**Kick-off: six-axis industrial robot arm on a floor pedestal**

Our customer supplies robots to builders of production lines. They put them into cells with their own grippers, guards and fixtures, and need a heavy handling arm that reaches across two stations. We plan 1,500 a year.

**What it must do**
- Carry 210 kg at the tool flange, with 3.1 m of horizontal reach from the turning axis to the wrist centre.
- Turn through a full circle on its stand, and tilt the tool by at least 110° each way.
- Move the three main axes at 90°/s or more, the first two wrist axes at 120°/s and the tool's rotation at 200°/s.
- Return to a taught point within 0.1 mm.
- Run two shifts, about 4,000 hours a year, for five years before a joint has to be opened.

**What it must fit**
- Tool flange to ISO 9409-1-125-6-M10.
- M20 floor anchors. The pedestal and everything fixed to it must stay within a 1,000 mm square, leaving out the cable plugs, and raise the robot's base by at least 600 mm.
- Robot and pedestal together at most 1,700 kg, which is what the line builders' floors and cranes allow.
- The existing control cabinet: a six-axis amplifier at 400 V, joined to the robot by one power cable and one signal cable.
- Air at 6 bar, a 24 V supply and six signal lines for the gripper, brought out on the arm.

**Where it works**
Indoors, in dust and oil mist. Grease must stay in the joints. An overrun of any of the three main axes must end on a mechanical stop.

**Who makes it**
A foundry with its own machine and welding shop. It has no machine that grinds or laps gear teeth, and we won't buy one for this job.

# The design

**1. Loads that size the arm**

The load weighs 210 × 9.81 = 2,060 N. The flange stands 215 mm beyond the wrist centre. With the wrist centre at the elbow's height, the load's lever about the elbow (J3) is 1.745 + 0.215 = 1.96 m, which gives 4.0 kN m. The wrist, about 96 kg, adds 1.6 kN m. With the rest of the forearm, J3 holds about 5.8 kN m. At full stretch the shoulder (J2) would hold about 12 kN m.

**2. Links, and where the wrist motors go**

The shoulder stands 312 mm ahead of the turning axis (J1). The lower arm is 1,075 mm long. The forearm is 1,730 mm long with a 225 mm offset, so 1,745 mm from elbow to wrist centre. With the lower arm leaning 76°, reach is 312 + 1,043 + 1,745 = 3,100 mm.

Motors at the wrist would give the shortest drive train. Three of them weigh 30 kg, and at 2.8 m they would load J2 with another 0.8 kN m, which it can't spare. They go behind the elbow, where they balance a little of the forearm.

**3. Holding the shoulder up**

One 40 N m motor through 210:1 gives about 7.1 kN m without end (40 × 210 × 0.85), against a need of 12.
- A counterweight 0.6 m behind J2 would have to take the missing 5 kN m: 5,000 / (9.81 × 0.6) = 850 kg. That breaks the 1,700 kg limit.
- Two nested compression springs in a swinging barrel do it with about 120 kg.

The rod is pinned 230 mm from J2. Leaning either way draws it out and squeezes the springs, from 14 kN at dead centre to 24.7 kN at full forward lean: 24.7 × 0.23 = 5.7 kN m. J2's worst point is then near 40° of lean: 9.9 − 3.0 = 6.9 kN m.

**4. Torque, axis by axis**

All reducers are bought cycloidal units, chosen for low backlash. Their own main bearings carry the joints; at J5 a ball bearing on the far side helps. Every motor has a brake and an absolute encoder.

| Axis | Needed | Motor, continuous | Reducer, rated / peak |
|---|---|---|---|
| J1 | acceleration only | 5.4 kN m | 3.9 / 9.8 |
| J2 | 6.9 | 7.1 | 7.0 / 17.5 |
| J3 | 5.8 | 7.1 | 7.0 / 17.5 |
| J4, J5 | 0.44 from the load, plus the hand | 1.5, 1.4 | 1.4 / 3.4 |
| J6 | the load's offset; 0.36 m uses the rating | 0.9 | 0.75 / 1.8 |

At full stretch the inertia about J1 is roughly 3,800 kg m². The peak torque then gives 2.6 rad/s², or 0.8 s to reach 120°/s.

**5. A full circle, and stops**

A fixed post would cost J1 the width of post and lug. Instead a lug on the turret tips a swinging dog against either of two horns on the base, so J1 turns ±185° and stops at ±186°. The drive's peak puts 9,800 / 0.317 = 31 kN on the dog. J2 and J3 meet polyurethane buffers one degree past their ranges. A hard hit folds the hollow post inside the buffer, and the post is replaced.

**6. Castings**

Base, turret, lower arm, wrist body and tilting housing are ductile iron. Weldments would need many more parts for the same curved boxes, and the maker is a foundry. The forearm is A356 aluminium with 12 mm walls, because iron would weigh 2.6 times as much out where J2 feels it. The lower arm is a box of about 267 × 122 mm at mid-length. Its walls are 12 mm, except the outer one: the harness windows cut that wall, so it is 22 mm.

**7. Power through the forearm**

Each wrist motor drives one of three nested steel tubes, 50, 35 and 20 mm across, through a 30:60 spur pair. Left free, the inner tube would whirl at about 920 rpm, yet it runs at 1,800. Acetal steadies near mid-span hold the two inner tubes.

In the wrist, mitre gears turn the J5 and J6 drives through a right angle. The J6 drive crosses on the J5 axis and returns through a side case, so tilting never breaks it.

The hollow stub that carries the J5 mitre runs at its front in a needle roller bearing 20 mm long. A ball bearing in the same 52 mm bore would last an estimated 4,400 hours at rated torque, and would need ∛(20,000 / 4,400) = 1.66 times its load rating; the needle bearing has about three times. It takes no thrust. The mitre gears' grease reaches it once the shim ahead of it is made narrower, and the sealed bearing at the stub's rear keeps that grease in.

**8. Gears without a grinder**

Spur gears are hobbed with 0.04 mm extra thinning for growth in the quench, then carburised and superfinished. Spiral bevels need lapping, so the mitres have straight, crowned teeth. They run at 6 to 9 m/s, fast for straight bevels, and will be loud. The noise must be measured before release; lower ratios in the J5 and J6 reducers would slow them, but load them and their bearings harder.

**9. Cables and air**

The harness hangs in a U under J1 and rises through a 90 mm guard tube, which keeps it out of the grease. Loose fine-stranded motor cores take the twist. The harness loops outside J2 and J3 and ends in the motor cover. Tool air and signals come out at the elbow.

**10. Pedestal**

Four 150 mm square tubes stand between two plates, 680 mm high in all. The seat is milled after welding, because welding pulls the plate out of flat.

**Making**
- Large housings: sand casting, then milling and boring.
- Pedestal, covers, clamps and connector box: laser cutting or sawing, folding, welding and painting.
- Gears: turning, broaching, hobbing (mitres milled), hardening and superfinishing.
- Shafts, pins, spring seats and flanges: turning, with ground seats where bearings run.
- Balancer rod: drop forging. Springs: wound from bar, with ground ends, then preset outside, because the outer one reaches about 710 MPa and would settle.
- Bought: motors, reducers, bearings, seals, connectors and fasteners.

**Assembly and service**
1. Weld the pedestal and mill its seat. Pin and bolt the base to it.
2. Fit the J1 reducer, centre gear and turret. The turret screws and guard tube go in from below, through the pedestal's opening.
3. Fit the J1 motor and the J2 drive, lay the harness through J1, and add the lower arm.
4. Close the balancer in a press, slide it in from behind and push in its three pins.
5. Fit the forearm with its J3 drive, then the wheels, motor plate, tubes, J4 reducer and wrist motors.
6. Build the wrist on a bench and slide it onto the splines.
7. Clamp and plug in the harness, grease the joints and set the zeros.

Grease inlets and outlet plugs are reached from outside. The encoder cells sit behind a lid on the base.

**Check against the brief**
The model doesn't yet have the changes called for below: it still has the J2 drive and balancer described above, the ball bearing between the wrist's stubs that lasts 5,800 hours at rated torque, the 45 mm shim ahead of the needle bearing, the tight harness loops, and stops and castings not yet sized for full load at full speed.
- 210 kg at the flange: not shown even with the load's centre at the flange face. J2 then holds 6.9 of 7.0 kN m by estimated weights, and springs 4% weak add 0.12. Castings must be weighed and springs measured. Each 100 mm that the load lies ahead adds 0.2 kN m, so with most grippers the load must be reduced where the forearm reaches out level. Question to the buyer: how far ahead must the full 210 kg be carried? Beyond the flange face, J2 needs a stronger drive or balancer.
- Reach 3.1 m: met, 3,100 mm, only at the end of J2's travel.
- Full circle and tilt: met, ±185° and ±125°.
- Speeds: met by ratio and motor speed, at 120, 105 and 110°/s, then 140, 140 and 220°/s. With full load and the forearm level they are to be tested: lifting at 90°/s takes 6.9 × 1.57 = 11 kW at J2, twice its motor's 5.5 kW rating, so it can only be done in short moves. The motor's heating over the buyer's cycle must be worked out, and a larger one fitted if it fails.
- Repeatability 0.1 mm: to be tested with J1 coming from one side. From both it is missed, as the play in its spur pair alone gives 0.25 / 120 / 42 × 3,100 = 0.15 mm, so the controller must keep to one side.
- 20,000 hours: missed if J5 and J6 run at rated torque all the time. The small ball bearing between their stubs, inside the J5 mitre, then carries about 0.7 kN against a rating of 6 kN: (6 / 0.7)³ = 630 million turns, or 5,800 hours at 1,800 rpm. At 60% mean load it would last about 27,000. To last at full torque it must get ∛(20,000 / 5,800) = 1.51 times the load rating before release. A larger seat for it in the mitre has to be worked out, and the cross shaft's bearing checked with it. The shim between the needle bearing and the J5 mitre must be turned down from 45 to 39 mm, so that it clears the fixed outer ring and lets the grease in. Reducers are often rated for 6,000 hours: 20,000 then allow a mean of (6 / 20)^0.3 = 70% of rated torque at rated speed. That and the springs' fatigue at 400 to 710 MPa have to be calculated for real loads. To be tested on real duty, with the reducers and the harness.
- Tool flange and M20 anchors: met, with six M10 on 125 mm and eight 22 mm anchor holes.
- Footprint and height: met, 890 × 830 mm and 680 mm.
- Mass: met, 1,385 kg by budget, with room for heavy castings.
- 1,500 a year: not shown. At six a working day, the shop's hours for moulding, machining and deburring have to be added up.
- 400 V supply, two cables, air, 24 V and six signals: met as drawn. Whether the cabinet's amplifier gives J2 and J3 24 A each has to be checked.
- Sealing: lip seals, sealed bearings, O-rings and sealant close the grease rooms, and every motor has a shaft seal that keeps the grease out of it. To be tested in oil mist.
- Main-axis stops: all three axes have them. The J2 and J3 buffers absorb only about a fifth of full speed without damage; whether a folding post or a bending dog ends an overrun at full speed is to be tested. A loaded arm that breaks through can hit people, so before release posts, buffers, dog and the castings that hold them must be sized and crash-tested for full load at full speed: at J1 ½ × 3,800 × 2.09² = 8.3 kJ. Stronger stops load the castings harder.

Other weak spots:
- The harness loops bend to radii of 80 to 90 mm at the ends of J2 and J3, about half of what is advised. Longer loops or moved clamps must be drawn before release.
- Long castings and covers need deburring by hand.

design.py (build123d, millimetres) builds the pieces and their assembly, and ends with product, the parts list, where each made piece names the folder of its shop programs. Its other words: bodies: what moves as one, the first standing still; joins: how the copies of a body hold; joints: a tree, each at 0 in the pose drawn; stops: copies that meet at the end of a range; loops: pins that close a linkage; couples: gears, screws, belts and cables; followers: pushed along until they touch; springs: their two ends; order: each copy with the way it comes from, and how far; show: about six seconds of the product at work; stands: false if it is held, hung or bolted down; mounted: what a wall, door or bench holds; pushed: stays until it is moved on; yearly: how many are made in a year; spec: the ratings, loads, sizes and flows of such a product; drives: what moves each axis; tools: tool points with their payload; harnesses: wires and cables with their ends, holds and runs, cut to length. Part 1 of 5:

FILE: design.py
"""Six-axis handling robot, 210 kg at 3.1 m, with a spring balancer, on a welded pedestal.

Each link is drawn in its own frame: X forward, Y to the robot's left, Z up with all axes at zero.
Turned pieces stand on z = 0 and are listed as steps: (diameter, the height at which it ends), outside first, then inside.
"""

import math
from collections import namedtuple
from functools import cache

from build123d import *


def facing(way, x=0, y=0, z=0):
    """The plane through a point that looks along "+X", "-Y" and so on."""
    normal = [int(way[0] + "1") * (way[1] == axis) for axis in "XYZ"]
    return Plane((x, y, z), x_dir=(0, 1, 0) if way[1] == "X" else (1, 0, 0), z_dir=normal)


def polar(radius, angle):
    return radius * math.cos(math.radians(angle)), radius * math.sin(math.radians(angle))


def bolt_circle(d, count, start=0):
    return [polar(d / 2, start + 360 * k / count) for k in range(count)]


def on_rim(face, radius, angle, height):
    """The plane that looks outward from a round about a face's normal."""
    x, y = polar(1, angle)
    return Plane(face.from_local_coords((radius * x, radius * y, height)), face.z_dir, face.x_dir * x + face.y_dir * y)


def from_behind(points):
    """The same points on the face that looks the other way."""
    return [(x, -y) for x, y in points]


def four(x, y):
    return [(x, y), (-x, y), (-x, -y), (x, -y)]


def beside(centre, half, angle):
    """Two points, half to each side of a centre, square to a way that runs at that angle."""
    return [(centre[0] + dx, centre[1] + dy) for dx, dy in bolt_circle(2 * half, 2, angle + 90)]


# Axes
J2_OUT, J2_UP, LOWER_ARM, ELBOW_OFFSET, FOREARM, FLANGE_OUT = 312, 670, 1075, 225, 1730, 215
POSE = {"J1": -37, "J2": -55, "J3": 23.5, "J4": 0, "J5": 80, "J6": 0}  # J2, J3 and J5 count forward and down
# J3 is the hinge between lower arm and forearm. The controller counts its 312 degrees from the horizontal and narrows them by where J2 stands,
# which keeps the motor cover off the balancer and the wrist off the turret; here each range stands alone
TRAVEL = {"J1": (-185, 185), "J2": (-60, 76), "J3": (-180, 79), "J4": (-360, 360), "J5": (-125, 125), "J6": (-360, 360)}

# Shop practice
LEAD_IN, PILOT_LEAD_IN, EDGE_BREAK, PRESS, PLAY, SHEET_HOLE = 0.5, 0.8, 0.5, 0.03, 0.04, 7
FIT, TIGHT_FIT = 0.015, 0.04  # the interference of a bearing ring: m5 on a shaft and N7 in a bore; P7 where the fit alone holds it
SMALL_FIT, SLIP, FLOAT = 0.008, 0.02, 0.01  # k5 under small bearings; the play of a gear that is pushed on by hand, and of a floating outer ring
PIN_FIT = 0.02  # the interference of a diamond pin's p6 shank in its reamed hole
DRAFT = 1.5  # degrees, on the patterns
SLOPE = math.tan(math.radians(DRAFT))
CAST_STOCK, RIM_BREAK = 3, 1  # on faces that are machined, and the chamfer on their rims
SEAL_LEAD_IN, CHIP_ROOM = (2.15, 5), 6  # DIN 3760's cone ahead of a seal's track, deep and long; the groove in which a blind spline or keyway ends
QUENCH_ROOM, CROWN = 0.04, 0.02
PITCH = {4: 0.7, 5: 0.8, 6: 1, 8: 1.25, 10: 1.5, 12: 1.75, 16: 2, 20: 2.5}
TAP_DRILL = {4: 3.3, 5: 4.2, 6: 5, 8: 6.8, 10: 8.5, 12: 10.2, 16: 14, 20: 17.5}
CLEARANCE = {4: 4.5, 5: 5.5, 6: 6.6, 8: 9, 10: 11, 12: 13.5, 16: 17.5, 20: 22}
HEAD = {4: (7, 3), 5: (8.5, 4), 6: (10, 5), 8: (13, 6), 10: (16, 8), 12: (18, 10), 16: (24, 14), 20: (30, 17)}  # ISO 4762: head, key

# Pedestal
PEDESTAL, PEDESTAL_H, PEDESTAL_BACK, FOOT_T, TOP_PLATE = 830, 680, 65, 15, 25
TOP_T, SEAT_W = 23.5, 700  # the robot's seat is milled across the plate after welding
TOP_BEVEL = TOP_PLATE - TOP_T + EDGE_BREAK  # deep enough to leave the seat a broken edge
TUBE, TUBE_WALL, TUBE_R, TUBE_INSET, TOP_OPENING, OPENING_X, PLATE_R = 150, 6, 12, 5, 470, 30, 10
LEG_AT, LEG_L = (PEDESTAL - TUBE) / 2 - TUBE_INSET, PEDESTAL_H - FOOT_T - TOP_T
BEAM_L, BEAM = 2 * LEG_AT - TUBE, 140
FOOT_OPENING = BEAM_L - 2 * TUBE_INSET
ANCHORS = four(LEG_AT, 190) + four(190, LEG_AT)  # for M20 floor anchors

# Base
BASE_FRONT, BASE_REAR, BASE_HALF, BASE_FOOT, BASE_H, BASE_PAD = 350, -345, 290, 30, 205, 34
BASE_BOLTS, BASE_PAD_D = four(300, 190) + four(225, 255), 44  # eight M20
BASE_WASHER, BASE_DOWELS, EYEBOLTS = (21, 37, 3), [(325, -135), (325, 135)], four(165, 262)  # the robot is lifted by four M20 eyebolts
BOX_X, BOX_Z, BOX_W, BOX_H, BOX_DEEP, BOX_LIP, BOX_T = -410, 104, 450, 156, 100, 21, 2
BOX_BOLTS = four(BOX_W / 2 + 12, 45) + four(190, BOX_H / 2 + 12) + four(65, BOX_H / 2 + 12)
BOX_FLANGE, BOX_MOUTH = (BOX_W + 74, BOX_H + 2 * BOX_LIP + 2, 14), (BOX_W - 14, BOX_H - 14, 10)
GASKET_T, GASKET_FITTED = 3, 2
GASKET_STOP = 6.4, 10, GASKET_FITTED  # a ring round each screw sets the gasket's squeeze at a third
BASE_CLAMP, BASE_SILL = (-315, 0), 18
SOCKETS, SOCKET_CUT, SOCKET_BOLTS = [(-145, -35), (0, -35)], (112, 35), four(65, 16)  # size 24B bulkhead housings
BATTERY_AT, BATTERY_CUT, BATTERY_BOLTS, CELLS = (140, 10), 80, four(48, 30), four(18, 18)
EARTH_AT, AIR_AT, EARTH_WASHER = (-190, 45), (-40, 40), (5.3, 10, 0.6)

# Servo motors: flange, pilot, bolt circle and screw, shaft, its length, key and end screw, then the lengths of flange, stator, brake and encoder, and the power plug
Motor = namedtuple("Motor", "square pilot circle screw shaft reach key end_screw flange stator brake encoder plug")
MAIN_MOTOR = Motor(176, 114.3, 200, 12, 35, 70, (10, 8, 42), 10, 20, 205, 55, 45, 40)
WRIST_MOTOR = Motor(130, 110, 145, 8, 24, 55, (8, 7, 28), 8, 12, 125, 38, 34, 17)
MOTOR_SPIGOT, HUB_GAP = 5, 7

# Cycloidal reducers, from their mounting face toward the output: spigot and its depth, flange and its thickness, the case's top,
# case bolts, output diameter and face, output bolts (circle, count, screw) and ratio
Reducer = namedtuple("Reducer", "spigot deep flange thick top bolts output face out_bolts ratio")
SWING = Reducer(400, 55, 470, 36, 51, (436, 16, 12), 340, 63, (300, 16, 16), 42)
MAIN = Reducer(284, 80, 355, 30, 72, (326, 24, 12), 250, 85, (208, 16, 16), 210)
ROLL = Reducer(168, 50, 216, 24, 24, (194, 16, 8), 160, 34, (132, 12, 10), 75)
TILTER = Reducer(168, 8, 216, 20, 58, (194, 16, 8), 160, 68, (132, 12, 10), 75)
TWIST = Reducer(140, 36, 190, 24, 24, (168, 12, 8), 128, 32, (104, 12, 10), 41)

# Turret
TURRET_SEAT = BASE_H + SWING.face
TURRET_UNDER, TURRET_R, DECK, DECK_T, J1_MOTOR_Z = TURRET_SEAT - 10, 290, 345, 22, 375
J1_MODULE, J1_PINION_TEETH, CENTRE_TEETH = 2.5, 24, 96
J1_MOTOR_Y = -J1_MODULE * (J1_PINION_TEETH + CENTRE_TEETH) / 2
CENTRE_GEAR_Z, CENTRE_BEARING_Z, TUBE_SEAL_Z, GEAR_ROOM, PINION_WELL = 272, 300, 322, 256, 76
# The pinion's well opens onto the reducer's output, and its floor is milled below that face. An O-ring on the output's pilot closes the grease room
WELL_FLOOR, WELL_RECESS, PILOT_RING, PILOT_RING_Z, RING_LEAD_IN = TURRET_SEAT - 2, (PINION_WELL + 3, 6), SWING.output - 9, SWING.face - 5.5, 1.5
CENTRE_GEAR = [(245, 25), (170, 28), (160 + FIT, 48)], [(140 + PLAY, 3), (108, 15), (142, 48)]
J1_PINION = [(65, 27), (52, 97)], [(18, 11), (11, 34), (35, 97)]
GUARD_TUBE = [(140, 8), (100, 203)], [(90, 203)]
CENTRE_BOLTS, GUARD_BOLTS = bolt_circle(124, 6), bolt_circle(122, 4, 45)
TURRET_BOLTS = [p for p in bolt_circle(*SWING.out_bolts[:2], 11.25) if math.dist(p, (0, J1_MOTOR_Y)) > 60]
TURRET_CLAMP, TURRET_CLAMP_H, TURRET_CLAMP_WAY = (100, 250), 53, 45
FORK_PADS, FORK_PAD_H, WALL_HOLES = [(-240, 378), (-20, 378)], 14, [(-245, 500), (-65, 500)]

# J1's swinging stop: the turret's lug tips the dog over against either horn of the base, so that J1 turns more than once round.
# The dog holds the drive's peak (31 kN); a hit at full speed bends it, and it is replaced
DOG_Y, DOG_Z, DOG_L, DOG_HUB, DOG_TIP, DOG_T, DOG_PLAY, J1_LUG, LUG_FOOT = 304, 62, 225, 36, 22, 25, 0.5, 40, TURRET_UNDER + 2
DOG_PIVOT, DOG_SHOULDER, DOG_THREAD, HORN = 25, 40, 27, (110, 70, 133)  # a horn's outside, and its foot and top above the pivot
DOG_SUNK, LUG_TIP = DOG_SHOULDER - DOG_T - 2 * DOG_PLAY, DOG_Y + DOG_T + 9
OVERRUN = 1  # degrees from the end of a range to its stop
LUG_PAST = math.radians(TRAVEL["J1"][1] + OVERRUN - 180)
LUG_EDGE = (DOG_Y + DOG_PLAY + DOG_T) * math.tan(LUG_PAST) + J1_LUG / 2 / math.cos(LUG_PAST), LUG_FOOT - DOG_Z  # from the pivot, at the stop
DOG_TAPER = math.degrees(math.asin((DOG_HUB - DOG_TIP) / DOG_L))
DOG_SWING = math.degrees(math.atan2(*LUG_EDGE) + math.asin(DOG_HUB / math.hypot(*LUG_EDGE))) - DOG_TAPER

# Shoulder and elbow, across the robot
MOTOR_Y, CASE_Y, STOP_Y, HUB_IN, ARM_PARTING, WEB_OUT, HUB_OUT = -120, 115, 162, 165, 209, 230, 297
OUTPUT_Y = CASE_Y + MAIN.face
SHOULDER_R, ELBOW_R, CHEEK_BARREL_R, DRIVE_R, HUB_RIM, ARM_WALL = 176, 166, 182, 179, 22, 12
STOP_R, STOP_ANGLE = {"J2": 235, "J3": 260}, {"J2": 168, "J3": 24}  # the stops' radii and their angles from upright
# A lug meets only the buffer, whose 20 mm wall stops an overrun at a fifth of full speed; the post's head stands 8 mm beyond the lug. Post and socket hold the drive's peak
# and the laden arm's weight together (90 kN at J3, 140 MPa in the socket). A harder hit folds the hollow post, and it is replaced; its screw only keeps it in
STOP_D, STOP_PIN, STOP_SOCKET, STOP_BOSS, STOP_BOSS_L, BUFFER_FOOT, BUFFER_L, STOP_GRIP = 90, 50, 80, 90, 116, 84, 52, 73
STOP_POST = [(STOP_PIN - PLAY, BUFFER_FOOT + BUFFER_L), (STOP_PIN + 6, BUFFER_FOOT + BUFFER_L + 4)], [(0, STOP_GRIP), (35, BUFFER_FOOT + BUFFER_L + 4)]
ARM_ROWS = [  # z, rear and front x, inner and outer y, corner radius
    (-70, -110, 128, 174, 282, 20), (0, -145, 169, 172, 284, 22), (70, -138, 199, 171, 288, 24), (160, -98, 221, 169, 290, 28),
    (260, -60, 233, 158, 290, 32), (360, -38, 240, 156, 290, 34), (500, -22, 245, 168, 290, 34), (650, -22, 246, 175, 290, 31),
    (780, -36, 242, 175, 290, 31), (880, -62, 231, 175, 290, 30), (960, -96, 212, 174, 290, 26), (1030, -125, 186, 173, 287, 24),
    (1090, -128, 155, 173, 284, 22), (1140, -105, 116, 174, 282, 20)]
ARM_CLAMPS = [((58, 186), 68), ((148, 850), 86)]  # x and z, and the way the harness runs
ARM_WINDOWS, WINDOW_W = [((88, 268), (120, 375)), ((135, 625), (143, 775))], 80
WINDOW_WALL = 22  # the arm's outer wall, which carries J1's twist round the harness windows
ARM_BRIDGE, ARM_BOSS = [(74, 385, 8), (174, 385, 8), (186, 615, 8), (86, 615, 8)], (22, 740)  # the raised panel over the harness, and a tapped boss

# Balancer, along its barrel from the trunnions toward the eye
TRUNNION_X, BALANCER_Y, LEVER, LEVER_ANGLE = -323, 150, 230, 187
BARREL_D, BARREL_BORE, BARREL_SEAT, BARREL_FLANGE, BARREL_REAR, BARREL_MOUTH = 280, 260, 266, 314, -215, 302
BOSS_OUT, WALL_IN, EAR_GAP, EAR_T, EAR_BORE, EAR_LAND = 158, 176, 4, 45, 52, 84
WASHER_D, WASHER_BORE, WASHER_T = 80, EAR_BORE + 1, 3  # thrust washers, as the floating bearings don't hold the barrel sideways
EAR_IN, EAR_OUT = BOSS_OUT + WASHER_T + 0.3, BOSS_OUT + EAR_GAP + EAR_T
JOURNAL = 30  # spherical roller bearings follow the ears as they flex, and float on the pins, which are hardened, ground and pushed in by hand
PIN = [(96, 10), (EAR_BORE - PLAY, 56), (JOURNAL - FLOAT, 86)], [(20, 22)]  # its grease nipple is sunk in the head
PIN_FILLET = 1.5  # ground with the journal, whose root is bent to and fro as the arm leans
PIN_BOLTS, BARREL_BOLTS, GUIDE_BOLTS, CAP_BOLTS = bolt_circle(74, 4, 45), bolt_circle(290, 8, 22.5), bolt_circle(80, 4, 45), bolt_circle(146, 4, 45)
WIPER, GUIDE_L, GUIDE_FLANGE = (39.2, 50, 5), 88, 16
GUIDE = [(56 - PLAY, GUIDE_L - GUIDE_FLANGE), (100, GUIDE_L)], [(40.1, GUIDE_L - WIPER[2]), (WIPER[1], GUIDE_L)]
ROD_D, ROD_L, ROD_END, ROD_THREAD, EYE_D, EYE_T = 40, 535, 72, 30, 88, 22  # eye to shoulder, then the threaded end
ROD_NUT = 46, 30  # DIN 985
# Outside, wire, active coils, free length: together they pull with 14 kN at dead centre and 25 kN at full lean, 48 mm short of solid
SPRINGS = {"Outer spring": (246, 24, 8.75, 750), "Inner spring": (191, 19, 11.5, 740)}
# Steps on the disc centre each spring by its inside, and steps in the front plate by its outside: the spring clears the cored bore by 7 mm a side, the disc by 10
SPRING_SUNK, SPRING_STEP, DISC_RIM, DISC_HUB, DISC_T = 7, 4, 12, 36, 67
SPRING_TOP = BARREL_MOUTH + SPRING_SUNK
(OUTER_OD, OUTER_ID), (INNER_OD, INNER_ID) = ((outside, outside - 2 * wire) for outside, wire, *_ in SPRINGS.values())
FRONT_PLATE = [(BARREL_SEAT - 0.15, 8), (BARREL_FLANGE, 30)], [(OUTER_OD + 3, 8 + SPRING_SUNK), (INNER_OD + 3, 8 + SPRING_SUNK + SPRING_STEP), (56, 30)]
SPRING_DISC = ([(216, 4), (OUTER_OD - 6, DISC_RIM), (OUTER_ID - 2, DISC_RIM + SPRING_STEP), (INNER_ID - 2, 30), (110, DISC_T)],
               [(80, DISC_T - DISC_HUB), (30 - PRESS, DISC_T)])
CAP_D, CAP_T = 176, 6


def eye_offset(lean):
    """The rod's eye from the trunnions, forward and up, with J2 at that angle."""
    x, z = polar(LEVER, LEVER_ANGLE - lean)
    return J2_OUT - TRUNNION_X + x, z


def eye_distance(lean):
    return math.hypot(*eye_offset(lean))


def barrel_angle(lean):
    return math.degrees(math.atan2(*eye_offset(lean)))


SPRING_L = SPRING_TOP - (eye_distance(POSE["J2"]) - ROD_L - DISC_T + DISC_RIM)

# Forearm, from J3
GEARBOX_X, NOSE_X, NOSE_R, FORE_WALL, PLATE_T = -179, FOREARM - 262, 110, 12, 22
FORE_ROWS = [  # x, half width, bottom, top, corner radius
    (-164, 141, 101, 349, 70), (-70, 135, 40, 349, 70), (30, 121, -70, 349, 66), (130, 114, -70, 348, 62), (230, 113, 10, 347, 60),
    (340, 111, 76, 346, 62), (470, 110, 106, 344, 68), (650, 108, 116, 341, 76), (1000, 106, 120, 336, 88), (1410, 104, 121, 329, 100)]
GEARBOX, GEAR_FLOOR, PINION_ROOM = (286, 252, 70), GEARBOX_X + 81, 74
WHEEL_ROOM = [(122, -62, 10), (122, 62, 10), (92, 62, 12), (88, 104, 10), (56, 108, 6), (52, 88, 10), (-108, 92, 20), (-106, -106, 30), (-30, -106), (-5, -84), (90, -84, 8),
              (94, -62, 8)]  # round the plate's screws
WRIST_MODULE, PINION_TEETH, WHEEL_TEETH, GEAR_W = 2, 30, 60, 18
MOTOR_ANGLES = {"J4": 0, "J5": 120, "J6": 240}
MOTOR_SPOTS = [polar(WRIST_MODULE * (PINION_TEETH + WHEEL_TEETH) / 2, a) for a in MOTOR_ANGLES.values()]
PLATE_BOLTS = [(y, side * z) for y, z in ((38, 104), (108, 78), (-124, 30)) for side in (1, -1)]
PLATE_DOWELS = [(-125, 0), (75, -103)]
PINIONS = {"J4": ([(40, 70), (64, 88)], [(24, 48), (9, 56), (15, 88)]), "J5": ([(40, 46), (64, 64)], [(24, 48), (9, 56), (15, 64)]),
           "J6": ([(40, 22), (64, 40), (40, 56)], [(24, 48), (9, 56)])}
# The J4 wheel runs in two bearings of the forearm, the J5 wheel in two inside the J4 wheel's hub, and the J6 wheel between the J5 wheel and the motor plate
WHEELS = {"J4": ([(124, 18), (78, 30), (70 + FIT, 46), (68, 78), (65 + FIT, 91), (60, 110)], [(72 + SLIP, 12), (66, 14), (58 + FLOAT, 58), (53, 64), (46, 110)]),
          "J5": ([(124, 18), (56, 24), (50 + FIT, 36), (48, 73), (45 + FIT, 80)], [(47 - FIT, 9), (40, 34), (31, 80)]),
          "J6": ([(30 + FIT, 7), (34, 14), (124, 32), (35, 38), (30 + FIT, 47)], [(16, 47)])}
WHEEL_X = {"J4": GEARBOX_X + 55, "J5": GEARBOX_X + 31, "J6": GEARBOX_X - 7}
ROLL_BEARING_X, ROLL_SEAL_X, GEARBOX_INLET_X = GEARBOX_X + 85, GEARBOX_X + 151, GEARBOX_X + 40
HUB_BEARING_X = {joint: WHEEL_X[joint] + WHEELS[joint][0][3][1] for joint in ("J4", "J5")}
NOSE_ROOM, NOSE_WALL, NOSE_HOLE, NOSE_SEAL_DEEP = 70, 20, 62, 12  # a wall and a lip seal close the J4 reducer's grease room
SPLINE_L, SPLINE_NECK, SPLINE_ANGLE = 28, 46, 25
SPLINE_END = {"J4": 105, "J5": 81, "J6": 81}  # J4's longer collar keeps the weld's heat from the nose seal's hardened track
# The wheels' splines go right through. Each shaft floats between its wheel's nose, which its collar meets, and the floor of its socket in the wrist
SHAFT_REAR = {joint: x + WHEELS[joint][0][-1][1] + 0.5 - SPLINE_NECK for joint, x in WHEEL_X.items()}
# The three nested shafts: spline teeth (module 1, 25 degrees), bore, rear and front x
SHAFTS = {"J4": (48, 40, SHAFT_REAR["J4"], FOREARM - 273), "J5": (33, 26, SHAFT_REAR["J5"], FOREARM - 197), "J6": (18, 12, SHAFT_REAR["J6"], FOREARM - 167)}
COLLARS, TUBE_SOCKET = {"J4": 55, "J5": 39, "J6": 25}, 15  # each tube is centred in a socket of its ends and welded outside, so that its bore stays clear
TUBE_X = {joint: shaft[2] + SPLINE_END[joint] - TUBE_SOCKET for joint, shaft in SHAFTS.items()}
STEADY_X, STEADY_L = {"J5": 660, "J6": 720}, 30  # pinned at mid-span, they keep the inner shafts from whirling
STEADIES = {"J5": ([(39.6, STEADY_L)], [(35.1, STEADY_L)]), "J6": ([(25.6, STEADY_L)], [(20.1, STEADY_L)])}
COVER_Y, COVER_Z, COVER_FACET, COVER_L, COVER_T, COVER_R = 160, 196, 86, 232, 1.5, 6
COVER_BOLTS, HARNESS_HOLE, TOOL_PORTS = (-90, -30, 30, 90), (56, 156), [(-78, 163), (-4, 168)]  # tool air and signals
FORE_CLAMP, FORE_CLAMP_Y, TOP_CLAMP_X = ((195, 302), -16), 128, -74
TOP_PADS = [(226, 372, 45), (943, 348, 0), (1382, 338, 0)]  # equipment pads: x, height, half the distance between their holes

# Wrist, from its centre
WRIST_SEAT = NOSE_X - FOREARM + ROLL.face
BODY_D, BODY_ROOM, TILT_SEAT, BODY_LEFT, NOSE_D, NOSE_Y = 170, 152, -92, 64, 65, 74
# Where the hand swings past the wrist, two machined faces stand 2 mm apart, and a machined and a cast one 4 mm or more
TILT_FLANGE, TILT_FLANGE_T, TILT_FLANGE_ROOT, SEAL_LAND, SEAL_THROAT = 218, 15, 178, 112, (92, 21)
# The side seal runs on a hardened, ground sleeve. Behind it a bearing carries the hand's left side, and keeps the mitres of wrist and hand in mesh
TRACK_D, TRACK_L, SEAL_BOSS_L = 80, 21, 26
SEAL_SLEEVE = [(TRACK_D - 0.025, TRACK_L)], [(NOSE_D - 2 * PRESS, 15), (73, TRACK_L)]  # swollen by its fit, it still slides in the bearing
# Ahead of its waist, which the hand nears at the ends of J5, the neck flares onto the drum along a tangent
NECK_ROWS = [  # x, half width, half height, radius
    (-214, 50, 50, 46), (-185, 48, 43, 36), (-150, 48, 34, 22), (-112, 52, 33, 16), (-95, 54, 41, 14), (-70, 56, 58, 14), (-40, 57, 74, 14)]
CHEEK_SEAT, CHEEK_OUT, CHEEK_R = TILT_SEAT - TILTER.face, -190, 94
TWIST_SEAT, CASE_FRONT, CASE_FLOOR, CASE_BACK, CASE_IN, CASE_OUT, CASE_HALF = 165, 128, 101, 93, 66, 160, 50
SIDE_TEETH, TWIST_TEETH, TWIST_GEAR_X, WING_X = 52, 62, 104, 148
SIDE_Y = WRIST_MODULE * (SIDE_TEETH + TWIST_TEETH) / 2
CASE_BOLTS = [(y, side * z) for y, z in ((86, 65), (141, 60)) for side in (1, -1)]
CASE_DOWELS, RIM_BOLTS, RIM_SINK, CASE_RIM = [(SIDE_Y, -66), (SIDE_Y, 66)], [polar(84, a) for a in (90, 150, 210, 270)], (11, 17), (186, 14)
LID_BOLTS = [(x, side * 34) for x in (-34, 58) for side in (1, -1)]
# Mitre gears: module, teeth, face width, bore, hub, front and back face from the apex, key
Mitre = namedtuple("Mitre", "module teeth face bore hub front back key")
MITRE_ANGLE = 22.5
# The mitre gears inside the castings slide on their keys with retaining compound, and end screws draw them against spacers and a shim that are chosen to set each mesh
MITRE_SEAT, SPACER, SPACER_LEAD_IN, SHIM, END_WASHER = (SIDE_Y - 17.5) / 2, ([(21, 5)], [(17.1, 5)]), 0.2, (32.1, 45, 1), (6.6, 22, 2)
SMALL_MITRE, LARGE_MITRE = Mitre(4, 16, 12, 17, 32, 27, MITRE_SEAT - 5, (5, 5, 12)), Mitre(5, 20, 15, 32, 51, MITRE_SEAT, 79, (6, 6, 14))
SHAFT_END, SMALL_KEY_AT, LARGE_KEY_AT, SIDE_KEY, NECK_BEARING_X, CORE_BEARING_X, CORE_STUB_X = SMALL_MITRE.front + 0.5, 35.5, 69, (6, 6, 14), -100, -160, -194
LARGE_SHOULDER, PINION_BEARING_X, SIDE_STEP_X, NECK_BORE_X = MITRE_SEAT + 10, 89, 72, -68  # the large mitre carries the core stub's front bearing
HOLLOW_STUB_L, SLEEVE = -WRIST_SEAT - LARGE_SHOULDER - 0.75, (17.4, 20, -CORE_BEARING_X - 7 - LARGE_SHOULDER)
HOLLOW_STUB = ([(45 + FIT, 16), (49, 127), (39, 128), (LARGE_MITRE.bore + FIT, 148), (LARGE_MITRE.bore - SLIP, HOLLOW_STUB_L)],
               [(31, 68), (30 - FIT, 75), (24, 77), (21, HOLLOW_STUB_L)])
CORE_STUB = [(27, 33), (21, 34), (17 + SMALL_FIT, 41), (17 - SLIP, -CORE_STUB_X - SHAFT_END)], [(16, 28)]
HOLLOW_SOCKET, CORE_SOCKET = 26, 21
MITRE_END = [(17 - SLIP, MITRE_SEAT), (17 + SMALL_FIT, SIDE_Y - MITRE_SEAT)]  # from the apex
CROSS_SHAFT = [(d, z - SHAFT_END) for d, z in (*MITRE_END, (22, SIDE_Y - SMALL_MITRE.back), (17 - SLIP, SIDE_Y - SHAFT_END))], []
SIDE_SHAFT = [(d, z - SHAFT_END) for d, z in (*MITRE_END, (22, PINION_BEARING_X - 4), (28, PINION_BEARING_X), (25 + SMALL_FIT, TWIST_GEAR_X), (20, TWIST_GEAR_X + GEAR_W))], []
SIDE_PINION, TWIST_WHEEL = ([(108, GEAR_W)], [(20 - PRESS, GEAR_W)]), ([(128, GEAR_W)], [(20 - PRESS, GEAR_W)])
TOOL_FLANGE = [(70 - PLAY, 4), (160, 22)], [(0, 14), (80, 22)]  # ISO 9409-1-125-6-M10
TOOL_BOLTS, TOOL_PIN, TOOL_SINK = bolt_circle(125, 6), [polar(62.5, 90)], (18, 10.5)

# Harness clamps
HARNESS_D, SILL_D, CLAMP_T, CLAMP_W, CLAMP_HALF, CLAMP_BOLT = 48, 32, 2, 30, 48, 39
CLAMP_BOLTS = beside((0, 0), CLAMP_BOLT, 0)
BULKHEAD_D, BULKHEAD_HOLE, BULKHEAD_L, TIE_H, GROMMET_HOLE, GROMMET_BORE = 16, 16.5, 34, 9, 64, 25

# Bore, outside and width of bearings and lip seals
RACE = {"6832": (160, 200, 20), "6914": (70, 100, 16), "6913": (65, 90, 13), "6910": (50, 72, 12), "6809": (45, 58, 7), "6906": (30, 47, 9), "6009": (45, 75, 16),
        "NA49/32": (32, 52, 20), "6806": (30, 42, 7), "6903": (17, 30, 7), "6003": (17, 35, 10), "6005": (25, 47, 12), "3203": (17, 40, 17.5), "6816": (TRACK_D, 100, 10),
        "BS2-2206": (JOURNAL, 62, 25)}
FLOATING = "6913", "6809", "6806", "6005"  # the second bearing of a shaft slides in its bore
BONDED = "6914", "6910", "NA49/32"  # these go in with their wheel or stub, where no press reaches, with retaining compound
HOUSING_FIT = dict.fromkeys(("BS2-2206", "6816"), -TIGHT_FIT) | dict.fromkeys(FLOATING, FLOAT) | dict.fromkeys(BONDED, SLIP)
HOUSED = {size: (outside + HOUSING_FIT.get(size, -FIT), width) for size, (_, outside, width) in RACE.items()}
CLIP_AT, CLIP_GROOVE = MITRE_SEAT + RACE["3203"][2], (42.5, 1.85)  # DIN 472 for a 40 mm bore: the ring takes the mitre gears' thrust
WAVE_GAP = 1  # a wave spring takes up the tolerances of the three stacked wheels
TUBE_SEAL, ROLL_SEAL, NOSE_SEAL, SIDE_SEAL = (100, 120, 12), (60, 80, 8), (COLLARS["J4"], 72, 8), (TRACK_D, 100, 7)
HAND_SEAT = HOUSED["6816"][0], SIDE_SEAL[2] + HOUSED["6816"][1]

# Faces that other pieces are bolted to
BASE_TOP, BASE_BACK = facing("+Z", z=BASE_H), facing("-X", BOX_X, 0, BOX_Z)
DOG_FACE, TUNNEL_ROOF, EARTH_FACE = facing("-Y", 0, -DOG_Y, DOG_Z), facing("+Z", z=190), facing("-X", BOX_X + 52, 185, 150)
DECK_FACE = Plane(Location((0, 0, DECK), (DRAFT, 0, 0)))  # the deck's slope is its draft, and drains it
TURRET_CLAMP_FACE = Plane(DECK_FACE.location * Pos(*TURRET_CLAMP, TURRET_CLAMP_H) * Rot(0, 0, TURRET_CLAMP_WAY))
J1_MOTOR_FACE = facing("+Z", 0, J1_MOTOR_Y, J1_MOTOR_Z)
J2_FACE, J2_MOTOR_FACE = facing("+Y", J2_OUT, CASE_Y, J2_UP), facing("-Y", J2_OUT, MOTOR_Y, J2_UP)
J3_FACE, J3_MOTOR_FACE = facing("+Y", y=CASE_Y), facing("-Y", y=MOTOR_Y)
J2_STOP_FACE, J3_STOP_FACE = (Plane(face.location * Pos(*polar(STOP_R[joint], STOP_ANGLE[joint] - 90), STOP_Y - CASE_Y)) for joint, face in (("J2", J2_FACE), ("J3", J3_FACE)))
EAR_FACES = [facing(way, TRUNNION_X, BALANCER_Y + side * EAR_OUT, J2_UP) for way, side in (("+Y", 1), ("-Y", -1))]
LEVER_X, LEVER_Z = polar(LEVER, LEVER_ANGLE)
LEVER_FACE = facing("+Y", LEVER_X, HUB_IN + EAR_T, LEVER_Z)
GEARBOX_FACE, NOSE_FACE = facing("-X", GEARBOX_X, 0, ELBOW_OFFSET), facing("+X", NOSE_X, 0, ELBOW_OFFSET)
TOP_CLAMP_Z = ELBOW_OFFSET + HARNESS_HOLE[1] - HARNESS_D / 2
TILT_FACE, TWIST_FACE = facing("-Y", y=TILT_SEAT), facing("+X", TWIST_SEAT)

# Holes run into a face from points on it; thread is 0 for a plain hole.
Holes = namedtuple("Holes", "face points d depth thread thread_depth")


def tapped(face, points, thread, depth):
    return Holes(face, points, TAP_DRILL[thread], depth + 3 * PITCH[thread], thread, depth)


def plain(face, points, d, depth):
    return Holes(face, points, d, depth, 0, 0)


def case_bolts(unit):
    return bolt_circle(*unit.bolts[:2], 180 / unit.bolts[1])


def output_bolts(unit):
    return TURRET_BOLTS if unit is SWING else bolt_circle(*unit.out_bolts[:2], 180 / unit.out_bolts[1])


def output_dowel(unit):
    return [polar(unit.out_bolts[0] / 2, 360 / unit.out_bolts[1])]


def motor_bolts(motor, centres=((0, 0),)):
    return [(x + dx, y + dy) for x, y in centres for dx, dy in bolt_circle(motor.circle, 4, 45)]


def from_left(points):
    """Points (x, z) of a side view, on a face that looks along +Y."""
    return [(x, -z, *rest) for x, z, *rest in points]


def on_deck(x, y, turn=0):
    return Plane(DECK_FACE.location * Location((x, y, 0), (0, 0, turn)))


def on_cheek(radius, angle, y):
    """The plane that looks outward from the J2 barrel, which has this radius at the turret's parting."""
    return Plane(on_rim(J2_FACE, radius - SLOPE * y, angle, y - CASE_Y).location * Rot(0, DRAFT, 0))


# Pads for the tie mounts of the motor leads
CHEEK_RIGHT, CHEEK_FLOOR, CHEEK_LEFT, GREASE_PAD_R = -58, 75, 95, CHEEK_BARREL_R + 5
TIE_FACES = [on_deck(-142, -115, 233), Plane((96, CHEEK_RIGHT, 480), (1, 0, 1), (0, -1, 0)), Plane((-130, -146, 260), (0, 0, -1), (0, -1, 0))]

# Grease inlets: link, face and the depth to the cavity. The hand has two cavities: the mitre gears', and that of the spur gears and the J6 reducer
ELBOW_INLET, NOSE_PORTS = on_rim(J3_FACE, DRIVE_R + 10, 124, -72), 10 - NOSE_ROOM
GREASE = [("turret", on_deck(-112, 35), 52), ("turret", on_cheek(GREASE_PAD_R, -90, 40), 32),
          ("forearm", ELBOW_INLET, 44), ("forearm", facing("+Z", GEARBOX_INLET_X, 0, TOP_CLAMP_Z), 45),
          ("hand", facing("+Z", 22, SIDE_Y, CASE_HALF), 18), ("forearm", on_rim(NOSE_FACE, NOSE_R, 180, NOSE_PORTS), 30),
          ("hand", facing("+Z", CASE_FLOOR + 7, SIDE_Y, 74), 19)]
# Flush plugs: each cavity's outlet, which is opened for greasing, and the wrist's inlet, over which the hand swings.
# The outlets of wrist and hand let a driver reach the mitre gears' end screws
PLUGS = [("turret", on_deck(60, 101), 52), ("turret", on_cheek(CHEEK_BARREL_R, 0, 40), 24),
         ("forearm", on_rim(J3_FACE, ELBOW_R, 60, -72), 22), ("forearm", facing("-Y", GEARBOX_X + 15, -GEARBOX[0] / 2, ELBOW_OFFSET + 15), 42),
         ("wrist", facing("+X", BODY_D / 2), 18), ("wrist", facing("+Z", 0, -30, BODY_D / 2), 18), ("hand", facing("-X", -CASE_HALF - 1.5, SIDE_Y), 18),
         ("forearm", on_rim(NOSE_FACE, NOSE_R, -90, NOSE_PORTS), 30), ("hand", on_rim(facing("+X", CASE_FRONT), CASE_RIM[0] / 2, 240, -CASE_RIM[1] / 2), 28)]

# Zero marks: at each joint two reamed holes, one in each link, stand in line at the axis's zero, and the mastering gauge's two pins enter them
MARK_D, MARK_DEEP = 4, 6
MARKS = {"base": [on_rim(Plane.XY, 268.5, 0, 145)],
         "turret": [on_rim(Plane.XY, TURRET_R, 0, 275), on_rim(J2_FACE, DRIVE_R + 0.5, 30, -15)],
         "lower arm": [on_rim(facing("+Y"), SHOULDER_R, 30, HUB_IN + 12), on_rim(facing("+Y", z=LOWER_ARM), ELBOW_R, 150, HUB_IN + 12)],
         "forearm": [on_rim(J3_FACE, DRIVE_R, 150, -15), on_rim(NOSE_FACE, NOSE_R, 180, -12)],
         "wrist": [on_rim(facing("+X"), 102, 180, WRIST_SEAT - 2), on_rim(TILT_FACE, TILT_FLANGE / 2, 180, -7)],
         "hand": [on_rim(TILT_FACE, CHEEK_R, 180, TILTER.face + 4), on_rim(TWIST_FACE, 97, 60, -9)],
         "flange": [on_rim(Plane.XY, 80, 60, 13)]}


# ---------------------------------------------------------------- features

def outline(points):
    """A closed sketch through corners (x, y) or (x, y, radius)."""
    face = Face(Wire.make_polygon([p[:2] for p in points]))
    for x, y, radius in (p for p in points if len(p) > 2):
        face = face.fillet_2d(radius, [min(face.vertices(), key=lambda v: math.hypot(v.X - x, v.Y - y))])
    return face


def soft_slab(width, height, radius, x=0, y=0, parting=None):
    """A section for a loft: a rectangle whose corners flow into its sides, and whose flanks have draft from a parting at that y."""
    edges, corners = [], [Vector(x + dx, y + dy) for dx, dy in four(width / 2, height / 2)]

    def drawn(*points):
        return [p if parting is None else Vector(p.X - (p.X - x) * SLOPE * abs(p.Y - parting) / (width / 2), p.Y) for p in points]

    for before, corner, after in zip([corners[-1], *corners], corners, [*corners[1:], corners[0]]):
        back, onward = (before - corner).normalized() * radius, (after - corner).normalized() * radius
        side = drawn(corner + onward, *([Vector(corner.X, parting)] if parting is not None and onward.Y else []), after - onward)
        edges += [Edge.make_bezier(*drawn(corner + back, corner + back * 0.45, corner + onward * 0.45, corner + onward)), *map(Edge.make_line, side, side[1:])]
    return Face(Wire(edges))


def slab(width, height, radius, x=0, y=0):
    return outline([(x + dx, y + dy, radius) if radius else (x + dx, y + dy) for dx, dy in four(width / 2, height / 2)])


def circle(d, x=0, y=0):
    return Pos(x, y) * Face(Wire.make_circle(d / 2))


def hexagon(flats):
    return outline(bolt_circle(flats / math.cos(math.pi / 6), 6))


def prism(face, sketch, start, end, mode=Mode.ADD):
    extrude(face.offset(start) * sketch, end - start, dir=face.z_dir, mode=mode)


def drafted(face, sketch, start, end):
    """A prism that narrows from start to end."""
    extrude(face.offset(start) * sketch, end - start, taper=DRAFT)


def ridged(parting, sketch, up, down=0, mode=Mode.ADD):
    """A prism that has the sketch's size in a parting, and draft to both sides of it."""
    with BuildPart(mode=Mode.PRIVATE) as block:
        if down:
            extrude(sketch, down, taper=DRAFT)
            mirror(about=Plane.XY, mode=Mode.REPLACE)
        if up:
            extrude(sketch, up, taper=DRAFT)
    add(parting * block.part, mode=mode)


def side_view(*points):
    return outline(from_left(points[::-1]))


def sideways(points, y0, y1, mode=Mode.ADD):
    """An outline in (x, z), from y0 to y1."""
    prism(facing("+Y"), side_view(*points), y0, y1, mode)


def turned(face, points, mode=Mode.ADD):
    """An outline in (radius, height) revolved about a face's normal."""
    revolve(Plane(face.origin, face.x_dir, -face.y_dir) * outline(points), Axis(face.origin, face.z_dir), mode=mode)


def drum(face, d, start, end, mode=Mode.ADD, at=((0, 0),)):
    with Locations(*(face.location * Pos(x, y, (start + end) / 2) for x, y in at)):
        Cylinder(d / 2, end - start, mode=mode)


def ridged_drum(face, d, start, end, edge=0):
    """A drum whose axis lies in the parting z = 0: its ends rise toward the parting by their draft."""
    r, rise = d / 2, SLOPE * d / 2
    with BuildPart(mode=Mode.PRIVATE) as piece:
        turned(face, [(0, start - rise - 0.5), (r, start - rise - 0.5), (r, end + rise + 0.5, *[edge] * bool(edge)), (0, end + rise + 0.5)])
        ridged(Plane(face.origin, face.z_dir, (0, 0, 1)), slab(end - start + 2 * rise, 2 * d, 0, (start + end) / 2), r + 1, r + 1, Mode.INTERSECT)
    add(piece.part)


def face_off(face, outside, inside=0, stock=3 * CAST_STOCK):
    """Takes the stock off a round face."""
    turned(face, [(inside / 2, 0), (outside / 2, 0), (outside / 2, stock), (inside / 2, stock)], Mode.SUBTRACT)


def break_rims(*rims):
    """Chamfers the rims of machined faces, each given as (face, outline)."""
    for face, sketch in rims:
        with BuildPart(mode=Mode.PRIVATE) as edge:
            foot = Pos(0, 0, -2 * RIM_BREAK) * Face(sketch.outer_wire().offset_2d(RIM_BREAK))
            extrude(foot, 3 * RIM_BREAK)
            with BuildPart(mode=Mode.SUBTRACT) as kept:
                extrude(foot, 3 * RIM_BREAK)
                extrude(foot, -RIM_BREAK)
                chamfer(kept.faces().sort_by(Axis.Z)[-1].edges(), 3 * RIM_BREAK)
        add(face * edge.part, mode=Mode.SUBTRACT)


def seat(face, d, depth, stock=0, lead_in=PILOT_LEAD_IN):
    """A bored seat with its lead-in; with stock, as it is cast: a shallow one has draft, a deep one is cored."""
    r = d / 2
    mouth = [(r - stock + SLOPE * depth * (depth < 10), stock)] if stock else [(r, -lead_in), (r + lead_in, 0)]
    turned(face, [(0, stock - depth), (r - stock, stock - depth), *mouth, (0, stock)], Mode.SUBTRACT)


def machining_stock(face, d, stock, hole=0):
    if stock:
        turned(face, [(hole / 2, 0), (d / 2, 0), (d / 2 - SLOPE * stock, stock), (hole / 2 + SLOPE * stock * bool(hole), stock)])


def drill(*rows):
    bits = []
    for row in rows:
        r = row.d / 2
        mouth = [(r, -row.thread_depth), (row.thread / 2, -row.thread_depth), (row.thread / 2, 1)] if row.thread else [(r, 1)]
        with BuildPart(mode=Mode.PRIVATE) as bit:
            turned(Plane.XY, [(0, -row.depth - 0.6 * r), (r, -row.depth), *mouth, (0, 1)])
        bits += [row.face * Pos(*p) * bit.part for p in row.points]
    add(bits, mode=Mode.SUBTRACT)


def contour(steps, lead_in=LEAD_IN, track=None):
    """The half section of a turned piece, with a lead-in on every outer corner that a tool can reach, and a cone at the top of the step that is a seal's track."""
    outside, inside = steps
    sides = []
    for side in (outside, inside if inside and inside[-1][1] == outside[-1][1] else [*inside, (0, outside[-1][1])]):
        sides.append([(d / 2, z) for (d, top), (_, foot) in zip(side, [(0, 0), *side]) for z in (foot, top)])
    corners, points = [Vector(p) for p in sides[0] + sides[1][::-1]], []
    for a, b, c in zip([corners[-1], *corners], corners, [*corners[1:], corners[0]]):
        size = min(lead_in, (b - a).length / 2, (c - b).length / 2)
        outer = (b - a).cross(c - b).Z > 0 and ((b.X, b.Y) in sides[0] or b.X > 7.5 and not 70 < b.Y < outside[-1][1] - 70)
        deep, long = SEAL_LEAD_IN if round(2 * b.X) == track and b.Y > a.Y else (size, size)
        points += [b + (a - b).normalized() * long, b + (c - b).normalized() * deep] if outer else [b]
    return [(round(p.X, 4), round(p.Y, 4)) for p in points]


def smooth(rows, count):
    """Rows at even steps, on curves that pass through the given ones and never overshoot them."""
    rates = [[(v - u) / (b[0] - a[0]) for u, v in zip(a, b)] for a, b in zip(rows, rows[1:])]
    slopes = [rates[0], *([2 * p * q / (p + q) if p * q > 0 else 0 for p, q in zip(a, b)] for a, b in zip(rates, rates[1:])), rates[-1]]
    for i in range(count):
        s = rows[0][0] + (rows[-1][0] - rows[0][0]) * i / (count - 1)
        k = max(n for n in range(len(rows) - 1) if rows[n][0] <= s)
        h = rows[k + 1][0] - rows[k][0]
        t = (s - rows[k][0]) / h
        yield [(1 + 2 * t) * (1 - t) ** 2 * a + t * (1 - t) ** 2 * h * p + t * t * (3 - 2 * t) * b + t * t * (t - 1) * h * q
               for a, b, p, q in zip(rows[k], rows[k + 1], slopes[k], slopes[k + 1])]


def gap_angle(module, teeth, radius, pressure, backlash):
    """Half the angle of an involute tooth gap at a radius, in degrees."""
    pitch, alpha = module * teeth / 2, math.radians(pressure)
    roll = math.acos(min(pitch * math.cos(alpha) / radius, 1))
    return math.degrees(math.pi / 2 / teeth + backlash / 2 / pitch + math.tan(roll) - roll - math.tan(alpha) + alpha)


def backlash(module):
    """What each tooth is thinned by. Spur gears stand on fixed centres, and get room for their growth in the quench."""
    return 0.05 * module + QUENCH_ROOM * (module in (J1_MODULE, WRIST_MODULE))


def cut_teeth(module, teeth, start, end, pressure=20):
    """Involute teeth about Z, with a gap on +X."""
    pitch = module * teeth / 2
    flank = [polar(r, gap_angle(module, teeth, r, pressure, backlash(module))) for r in (pitch - 0.9 * module, pitch, pitch + 1.2 * module)]
    root = pitch - 1.25 * module, 0.08 * module
    low = [(x, -y) for x, y in (root, *flank)]
    with BuildSketch(Plane.XY.offset(start), mode=Mode.PRIVATE) as section:
        with BuildLine():
            ThreePointArc(*flank)
            RadiusArc(flank[0], root, -0.45 * module)
            Line(root, low[0])
            RadiusArc(low[0], low[1], -0.45 * module)
            ThreePointArc(*low[1:])
            Line(low[3], flank[2])
        make_face()
    gap = extrude(section.sketch, end - start, dir=(0, 0, 1), mode=Mode.PRIVATE)
    with PolarLocations(0, teeth):
        add(gap, mode=Mode.SUBTRACT)


def spline_bore(teeth):
    """The outline of the broach for a module 1 spline."""
    pitch = teeth / 2
    flank = [(r, gap_angle(1, teeth, r, SPLINE_ANGLE, -backlash(1))) for r in (pitch - 1.05, pitch, pitch + 1.1)]
    return [polar(r, 360 * k / teeth + side * a) for k in range(teeth) for side in (-1, 1) for r, a in flank[::side]]


def keyway_top(d, key):
    """How far a DIN 6885 keyway reaches from the axis."""
    return d / 2 + {5: 2.3, 6: 2.8, 8: 3.3, 10: 3.3}[key[0]]


def keyseat_floor(d, key):
    return d / 2 - {5: 3, 6: 3.5, 8: 4, 10: 5}[key[0]]


def cut_keyway(d, key, start, end):
    top = keyway_top(d, key)
    prism(Plane.XY, slab(top, key[0], 0, top / 2), start, end, Mode.SUBTRACT)


def keyway_relief(motor, start):
    """The groove in which a pinion's blind keyway ends: diameter, start and end."""
    return math.ceil(2 * keyway_top(motor.shaft, motor.key) + 0.5), start, start + CHIP_ROOM


def spline_relief(joint, start):
    return SHAFTS[joint][0] + 3, start, start + CHIP_ROOM


def cut_relief(d, start, end):
    drum(Plane.XY, d, start, end, Mode.SUBTRACT)


def key_face(d, key, z):
    """The floor of a keyseat on the +X side of a shaft along Z."""
    return Plane((keyseat_floor(d, key), 0, z), x_dir=(0, 0, 1), z_dir=(1, 0, 0))


def keyed(face, key, mode):
    with BuildSketch(face, mode=Mode.PRIVATE) as sketch:
        SlotOverall(key[2], key[0])
    extrude(sketch.sketch, key[1], dir=face.z_dir, mode=mode)


def folded(points, thickness, radius):
    """The section of a strip that is bent at the corners of its middle line."""
    with BuildSketch() as section:
        with BuildLine() as middle:
            FilletPolyline(*points, radius=radius + thickness / 2)
        trace(middle.line, thickness)
    return section.sketch


def grease_holes(link):
    return [Holes(face, [(0, 0)], TAP_DRILL[m], depth, m, 14) for m, ports in ((6, GREASE), (8, PLUGS)) for on, face, depth in ports if on == link]


def zero_marks(link):
    return [plain(face, [(0, 0)], MARK_D, MARK_DEEP) for face in MARKS[link]]


def ring(bore, outside, thickness):
    with BuildPart() as piece:
        with BuildSketch():
            Circle(outside / 2)
            Circle(bore / 2, mode=Mode.SUBTRACT)
        extrude(amount=thickness)
    return piece.part


# ---------------------------------------------------------------- pedestal

TOP_SEAT = facing("+Z", PEDESTAL_BACK, 0, TOP_T)
TOP_HOLES = [tapped(TOP_SEAT, BASE_BOLTS, 20, TOP_T + 6), plain(TOP_SEAT, BASE_DOWELS, 6, TOP_T + 2)]
TOP_REAMED = [plain(TOP_SEAT, BASE_DOWELS, 12, 20)]
TOP_VENTS = plain(facing("+Z", z=TOP_PLATE), four(380, 380), 9, TOP_PLATE + 1)  # over the legs
ANCHOR_HOLES = plain(facing("+Z", z=FOOT_T), ANCHORS, CLEARANCE[20], FOOT_T + 1)


def foot_plate():
    with BuildSketch() as plate:
        RectangleRounded(PEDESTAL, PEDESTAL, PLATE_R)
        RectangleRounded(FOOT_OPENING, FOOT_OPENING, PLATE_R, mode=Mode.SUBTRACT)
    return plate.sketch


def make_pedestal_foot():
    with BuildPart() as foot:
        extrude(foot_plate(), FOOT_T)
        chamfer(foot.faces().sort_by(Axis.Z)[-1].edges(), EDGE_BREAK)
        drill(ANCHOR_HOLES)
    return foot.part


def square_tube(size, length):
    with BuildPart() as tube:
        with BuildSketch():
            RectangleRounded(size, size, TUBE_R)
            RectangleRounded(size - 2 * TUBE_WALL, size - 2 * TUBE_WALL, TUBE_R - TUBE_WALL, mode=Mode.SUBTRACT)
        extrude(amount=length)
        drill(weld_vent(size, length))
    return tube.part


def weld_vent(size, length):
    return plain(facing("+X", size / 2, 0, length - 70), [(0, 0)], 6, TUBE_WALL + 2)


def make_pedestal_leg():
    return square_tube(TUBE, LEG_L)


def make_pedestal_beam():
    return square_tube(BEAM, BEAM_L)

def top_plate():
    with BuildSketch() as plate:
        RectangleRounded(PEDESTAL, PEDESTAL, PLATE_R)
        with Locations((OPENING_X, 0)):
            Circle(TOP_OPENING / 2, mode=Mode.SUBTRACT)  # reaches the J1 screws from below, and lets the harness hang free
    return plate.sketch


def make_pedestal_top():
    with BuildPart() as top:
        extrude(top_plate(), TOP_PLATE)
        chamfer(top.faces().sort_by(Axis.Z)[0].edges(), EDGE_BREAK)
        chamfer(top.faces().sort_by(Axis.Z)[-1].edges(), TOP_BEVEL)
        prism(Plane.XY, slab(PEDESTAL, SEAT_W, 0), TOP_T, TOP_PLATE, Mode.SUBTRACT)
        drill(*TOP_HOLES, *TOP_REAMED, TOP_VENTS)
    return top.part


# ---------------------------------------------------------------- castings; with stock, each is as it leaves the mould

BASE_HOLES = [plain(facing("+Z", z=BASE_PAD), BASE_BOLTS, CLEARANCE[20], BASE_PAD + 1), tapped(BASE_TOP, case_bolts(SWING), 12, 30),
              tapped(facing("-Z"), beside(BASE_CLAMP, CLAMP_BOLT, 0), 6, BASE_SILL + 3), tapped(BASE_BACK, BOX_BOLTS, 6, 15), tapped(EARTH_FACE, [(0, 0)], 5, 12),
              tapped(TUNNEL_ROOF, beside(BASE_CLAMP, CLAMP_BOLT, 0), 16, 22),  # a driver's way to the sill clamp
              tapped(facing("+Z", z=BASE_FOOT), EYEBOLTS, 20, BASE_FOOT + 6), plain(DOG_FACE, [(0, 0)], DOG_PIVOT, DOG_SUNK), tapped(DOG_FACE, [(0, 0)], 20, 45)]
BASE_REAMED = [plain(facing("+Z", z=BASE_FOOT), BASE_DOWELS, 12, BASE_FOOT + 2), *zero_marks("base")]
BASE_RIMS = {"top": (BASE_TOP, circle(485.5)), "back": (BASE_BACK, slab(*BOX_FLANGE))}
PAD_RIMS = [(facing("+Z", *at, BASE_PAD), circle(BASE_PAD_D)) for at in BASE_BOLTS]


def horn_flank(height):
    """Where the dog's side lies, at a height above its pivot, when it is tipped over."""
    lean = math.radians(DOG_SWING - DOG_TAPER)
    return (DOG_HUB + height * math.sin(lean)) / math.cos(lean)


def cast_base(stock=0):
    with BuildPart() as base:
        corners = [(BASE_FRONT, 225, 20), (285, BASE_HALF, 20), (-285, BASE_HALF, 20), (BASE_REAR - 5, 245)]
        drafted(Plane.XY, outline(corners + [(x, -y, *r) for x, y, *r in corners[::-1]]), -stock, BASE_FOOT)
        turned(Plane.XY, [(0, 20), (281, 20), (266, 170, 40), (243, BASE_H - 6), (242.7, BASE_H + stock), (0, BASE_H + stock)])
        for angle in (40, 140, 220, 320):  # ribs between the paired bolts
            loft([Location((0, 0, z), (0, 0, angle)) * slab(tip - 250, width, 0, (tip + 250) / 2) for z, tip, width in ((25, 385, 19), (38, 384, 18), (150, 262, 13))], ruled=True)
        for at in BASE_BOLTS:
            turned(facing("+Z", *at), [(0, 20), (BASE_PAD_D / 2 + 0.5, 20), (BASE_PAD_D / 2, BASE_PAD + stock), (0, BASE_PAD + stock)])
        prism(BASE_BACK, outline([(151, 84), (-151, 84), (-147, -86, 20), (147, -86, 20)]), -210, -60)  # cable tunnel
        prism(BASE_BACK, slab(BOX_W + 16, 194, 14), BOX_X - BASE_REAR, -10)
        prism(BASE_BACK, slab(*BOX_FLANGE), -22, stock)
        drum(EARTH_FACE, 24, -22, 0)
        out, foot, top = HORN
        pad = [(40, -45, 15), (out, foot - 15, 20), (out, top)]
        prism(DOG_FACE, outline(pad + [(-x, *rest) for x, *rest in pad[::-1]]), -90, 0)
        for side in (1, -1):
            horn = [(horn_flank(foot), foot, 5), (out, foot, 5), (out, top), (horn_flank(top), top, 5)]
            prism(DOG_FACE, outline([(side * x, *rest) for x, *rest in horn]), 0, DOG_T + 3)
        turned(Plane.XY, [(0, -10), (267, -10), (251, 172, 40), (0, 172)], Mode.SUBTRACT)
        sideways([(-200, -10), (-285, -10), (-285, BASE_SILL, 8), (-380, BASE_SILL), (-380, 172), (-200, 172)], -134, 134, Mode.SUBTRACT)
        prism(BASE_BACK, slab(*BOX_MOUTH), -30, 10, Mode.SUBTRACT)
        prism(BASE_BACK, slab(BOX_W - 10, 172, 10), -52, -24, Mode.SUBTRACT)
        drum(DOG_FACE, 44, -64, -30)
        seat(BASE_TOP, SWING.spigot, 50, stock)
    return base.part


def make_base():
    with BuildPart() as base:
        add(cast_base())
        break_rims(*BASE_RIMS.values(), *PAD_RIMS)
        drill(*BASE_HOLES)
        drill(*BASE_REAMED)
    return base.part


def drive_housing(face, radius, stock):
    """The barrel of J3: the reducer's flange at one end, the motor's pad at the other."""
    back = MOTOR_Y - CASE_Y
    turned(face, [(0, 0), (DRIVE_R - 1, 0), (DRIVE_R, -4), (DRIVE_R, -38, 6), (radius, -56, 10), (radius, -105, 50), (108, back + 22, 12), (0, back + 22)])
    machining_stock(face, 2 * DRIVE_R - 2, stock)
    prism(face, slab(MAIN_MOTOR.square + 6, MAIN_MOTOR.square + 6, 18), back - stock, back + 40)


def stop_boss(face, joint, stock):
    """The socket of a stop post, webbed to the barrel."""
    r, inward, back = STOP_BOSS / 2, STOP_R[joint] - 150, -STOP_BOSS_L
    drum(face, STOP_BOSS, back, stock)
    prism(Plane(face.location * Rot(0, 0, STOP_ANGLE[joint])), outline([(3 - r, 0), (r - 3, 0), (r + 12, inward), (-r - 12, inward)]), back + 2, CASE_Y - STOP_Y - 6)
    seat(face, STOP_PIN, STOP_SOCKET, stock)


def drive_room(face, motor_face, radius, stock):
    back = MOTOR_Y - CASE_Y
    turned(face, [(0, -36), (radius - 16, -36, 12), (radius - 16, -100, 35), (100, back + 38, 12), (0, back + 38)], Mode.SUBTRACT)
    drum(motor_face, 90, -45, 5, Mode.SUBTRACT)
    seat(face, MAIN.spigot, 45, stock)
    seat(motor_face, MAIN_MOTOR.pilot, MOTOR_SPIGOT + 2, stock)


TURRET_PARTING, TURRET_WALL = facing("+Y"), 21
LEFT_WALL, RIGHT_WALL_Y = facing("+Y", y=BALANCER_Y + WALL_IN + TURRET_WALL), BALANCER_Y - WALL_IN
TURRET_RIM, EAR_LANDS = facing("-Z", z=TURRET_UNDER), [Plane(face.location * Location((0, 0, EAR_IN - EAR_OUT), (180, 0, 0))) for face in EAR_FACES]
CENTRE_SEATS = [(facing("-Z", z=CENTRE_BEARING_Z), *HOUSED["6832"]), (facing("-Z", z=TUBE_SEAL_Z), *TUBE_SEAL[1:])]
TURRET_HOLES = [tapped(facing("-Z", z=TURRET_SEAT), from_behind(TURRET_BOLTS), 16, 36),
                tapped(J1_MOTOR_FACE, motor_bolts(MAIN_MOTOR), 12, 24), tapped(J2_MOTOR_FACE, motor_bolts(MAIN_MOTOR), 12, 24),
                tapped(J2_FACE, case_bolts(MAIN), 12, 28), tapped(J2_STOP_FACE.offset(-STOP_SOCKET), [(0, 0)], 10, 21),
                *(tapped(face, PIN_BOLTS, 8, 18) for face in EAR_FACES),
                tapped(TURRET_CLAMP_FACE, CLAMP_BOLTS, 6, 14), *grease_holes("turret"),
                *(tapped(face, [(0, 0)], 6, 10) for face in TIE_FACES[:2]), tapped(LEFT_WALL, from_left(WALL_HOLES), 10, 12),
                tapped(LEFT_WALL.offset(FORK_PAD_H), from_left([(x + dx, z + dz) for x, z in FORK_PADS for dx, dz in four(36, 22)]), 12, 22)]
TURRET_REAMED = [plain(TURRET_HOLES[0].face, from_behind(output_dowel(SWING)), 10, 17), *zero_marks("turret")]
# Drains in the deck and tie holes in the walls, which also hold the casting on the machine
TURRET_DRAINS = plain(facing("+Z", z=DECK + 10), [polar(200, -130), polar(200, -50), (-265, 280), (-265, 170)], 9, 35)
TURRET_TIES = [plain(face, [(-15, 0), (15, 0)], 9, 23) for face in (facing("+Y", 215, CHEEK_LEFT, 400), facing("-Y", 60, RIGHT_WALL_Y - TURRET_WALL, 680))]
TURRET_RIMS = {"left": [(EAR_FACES[0], circle(107)), (J2_FACE, circle(2 * DRIVE_R)), (J2_STOP_FACE, circle(STOP_BOSS))],
               "right": [(EAR_FACES[1], circle(107)), (J2_MOTOR_FACE, slab(MAIN_MOTOR.square + 5, MAIN_MOTOR.square + 5, 18.5))]}
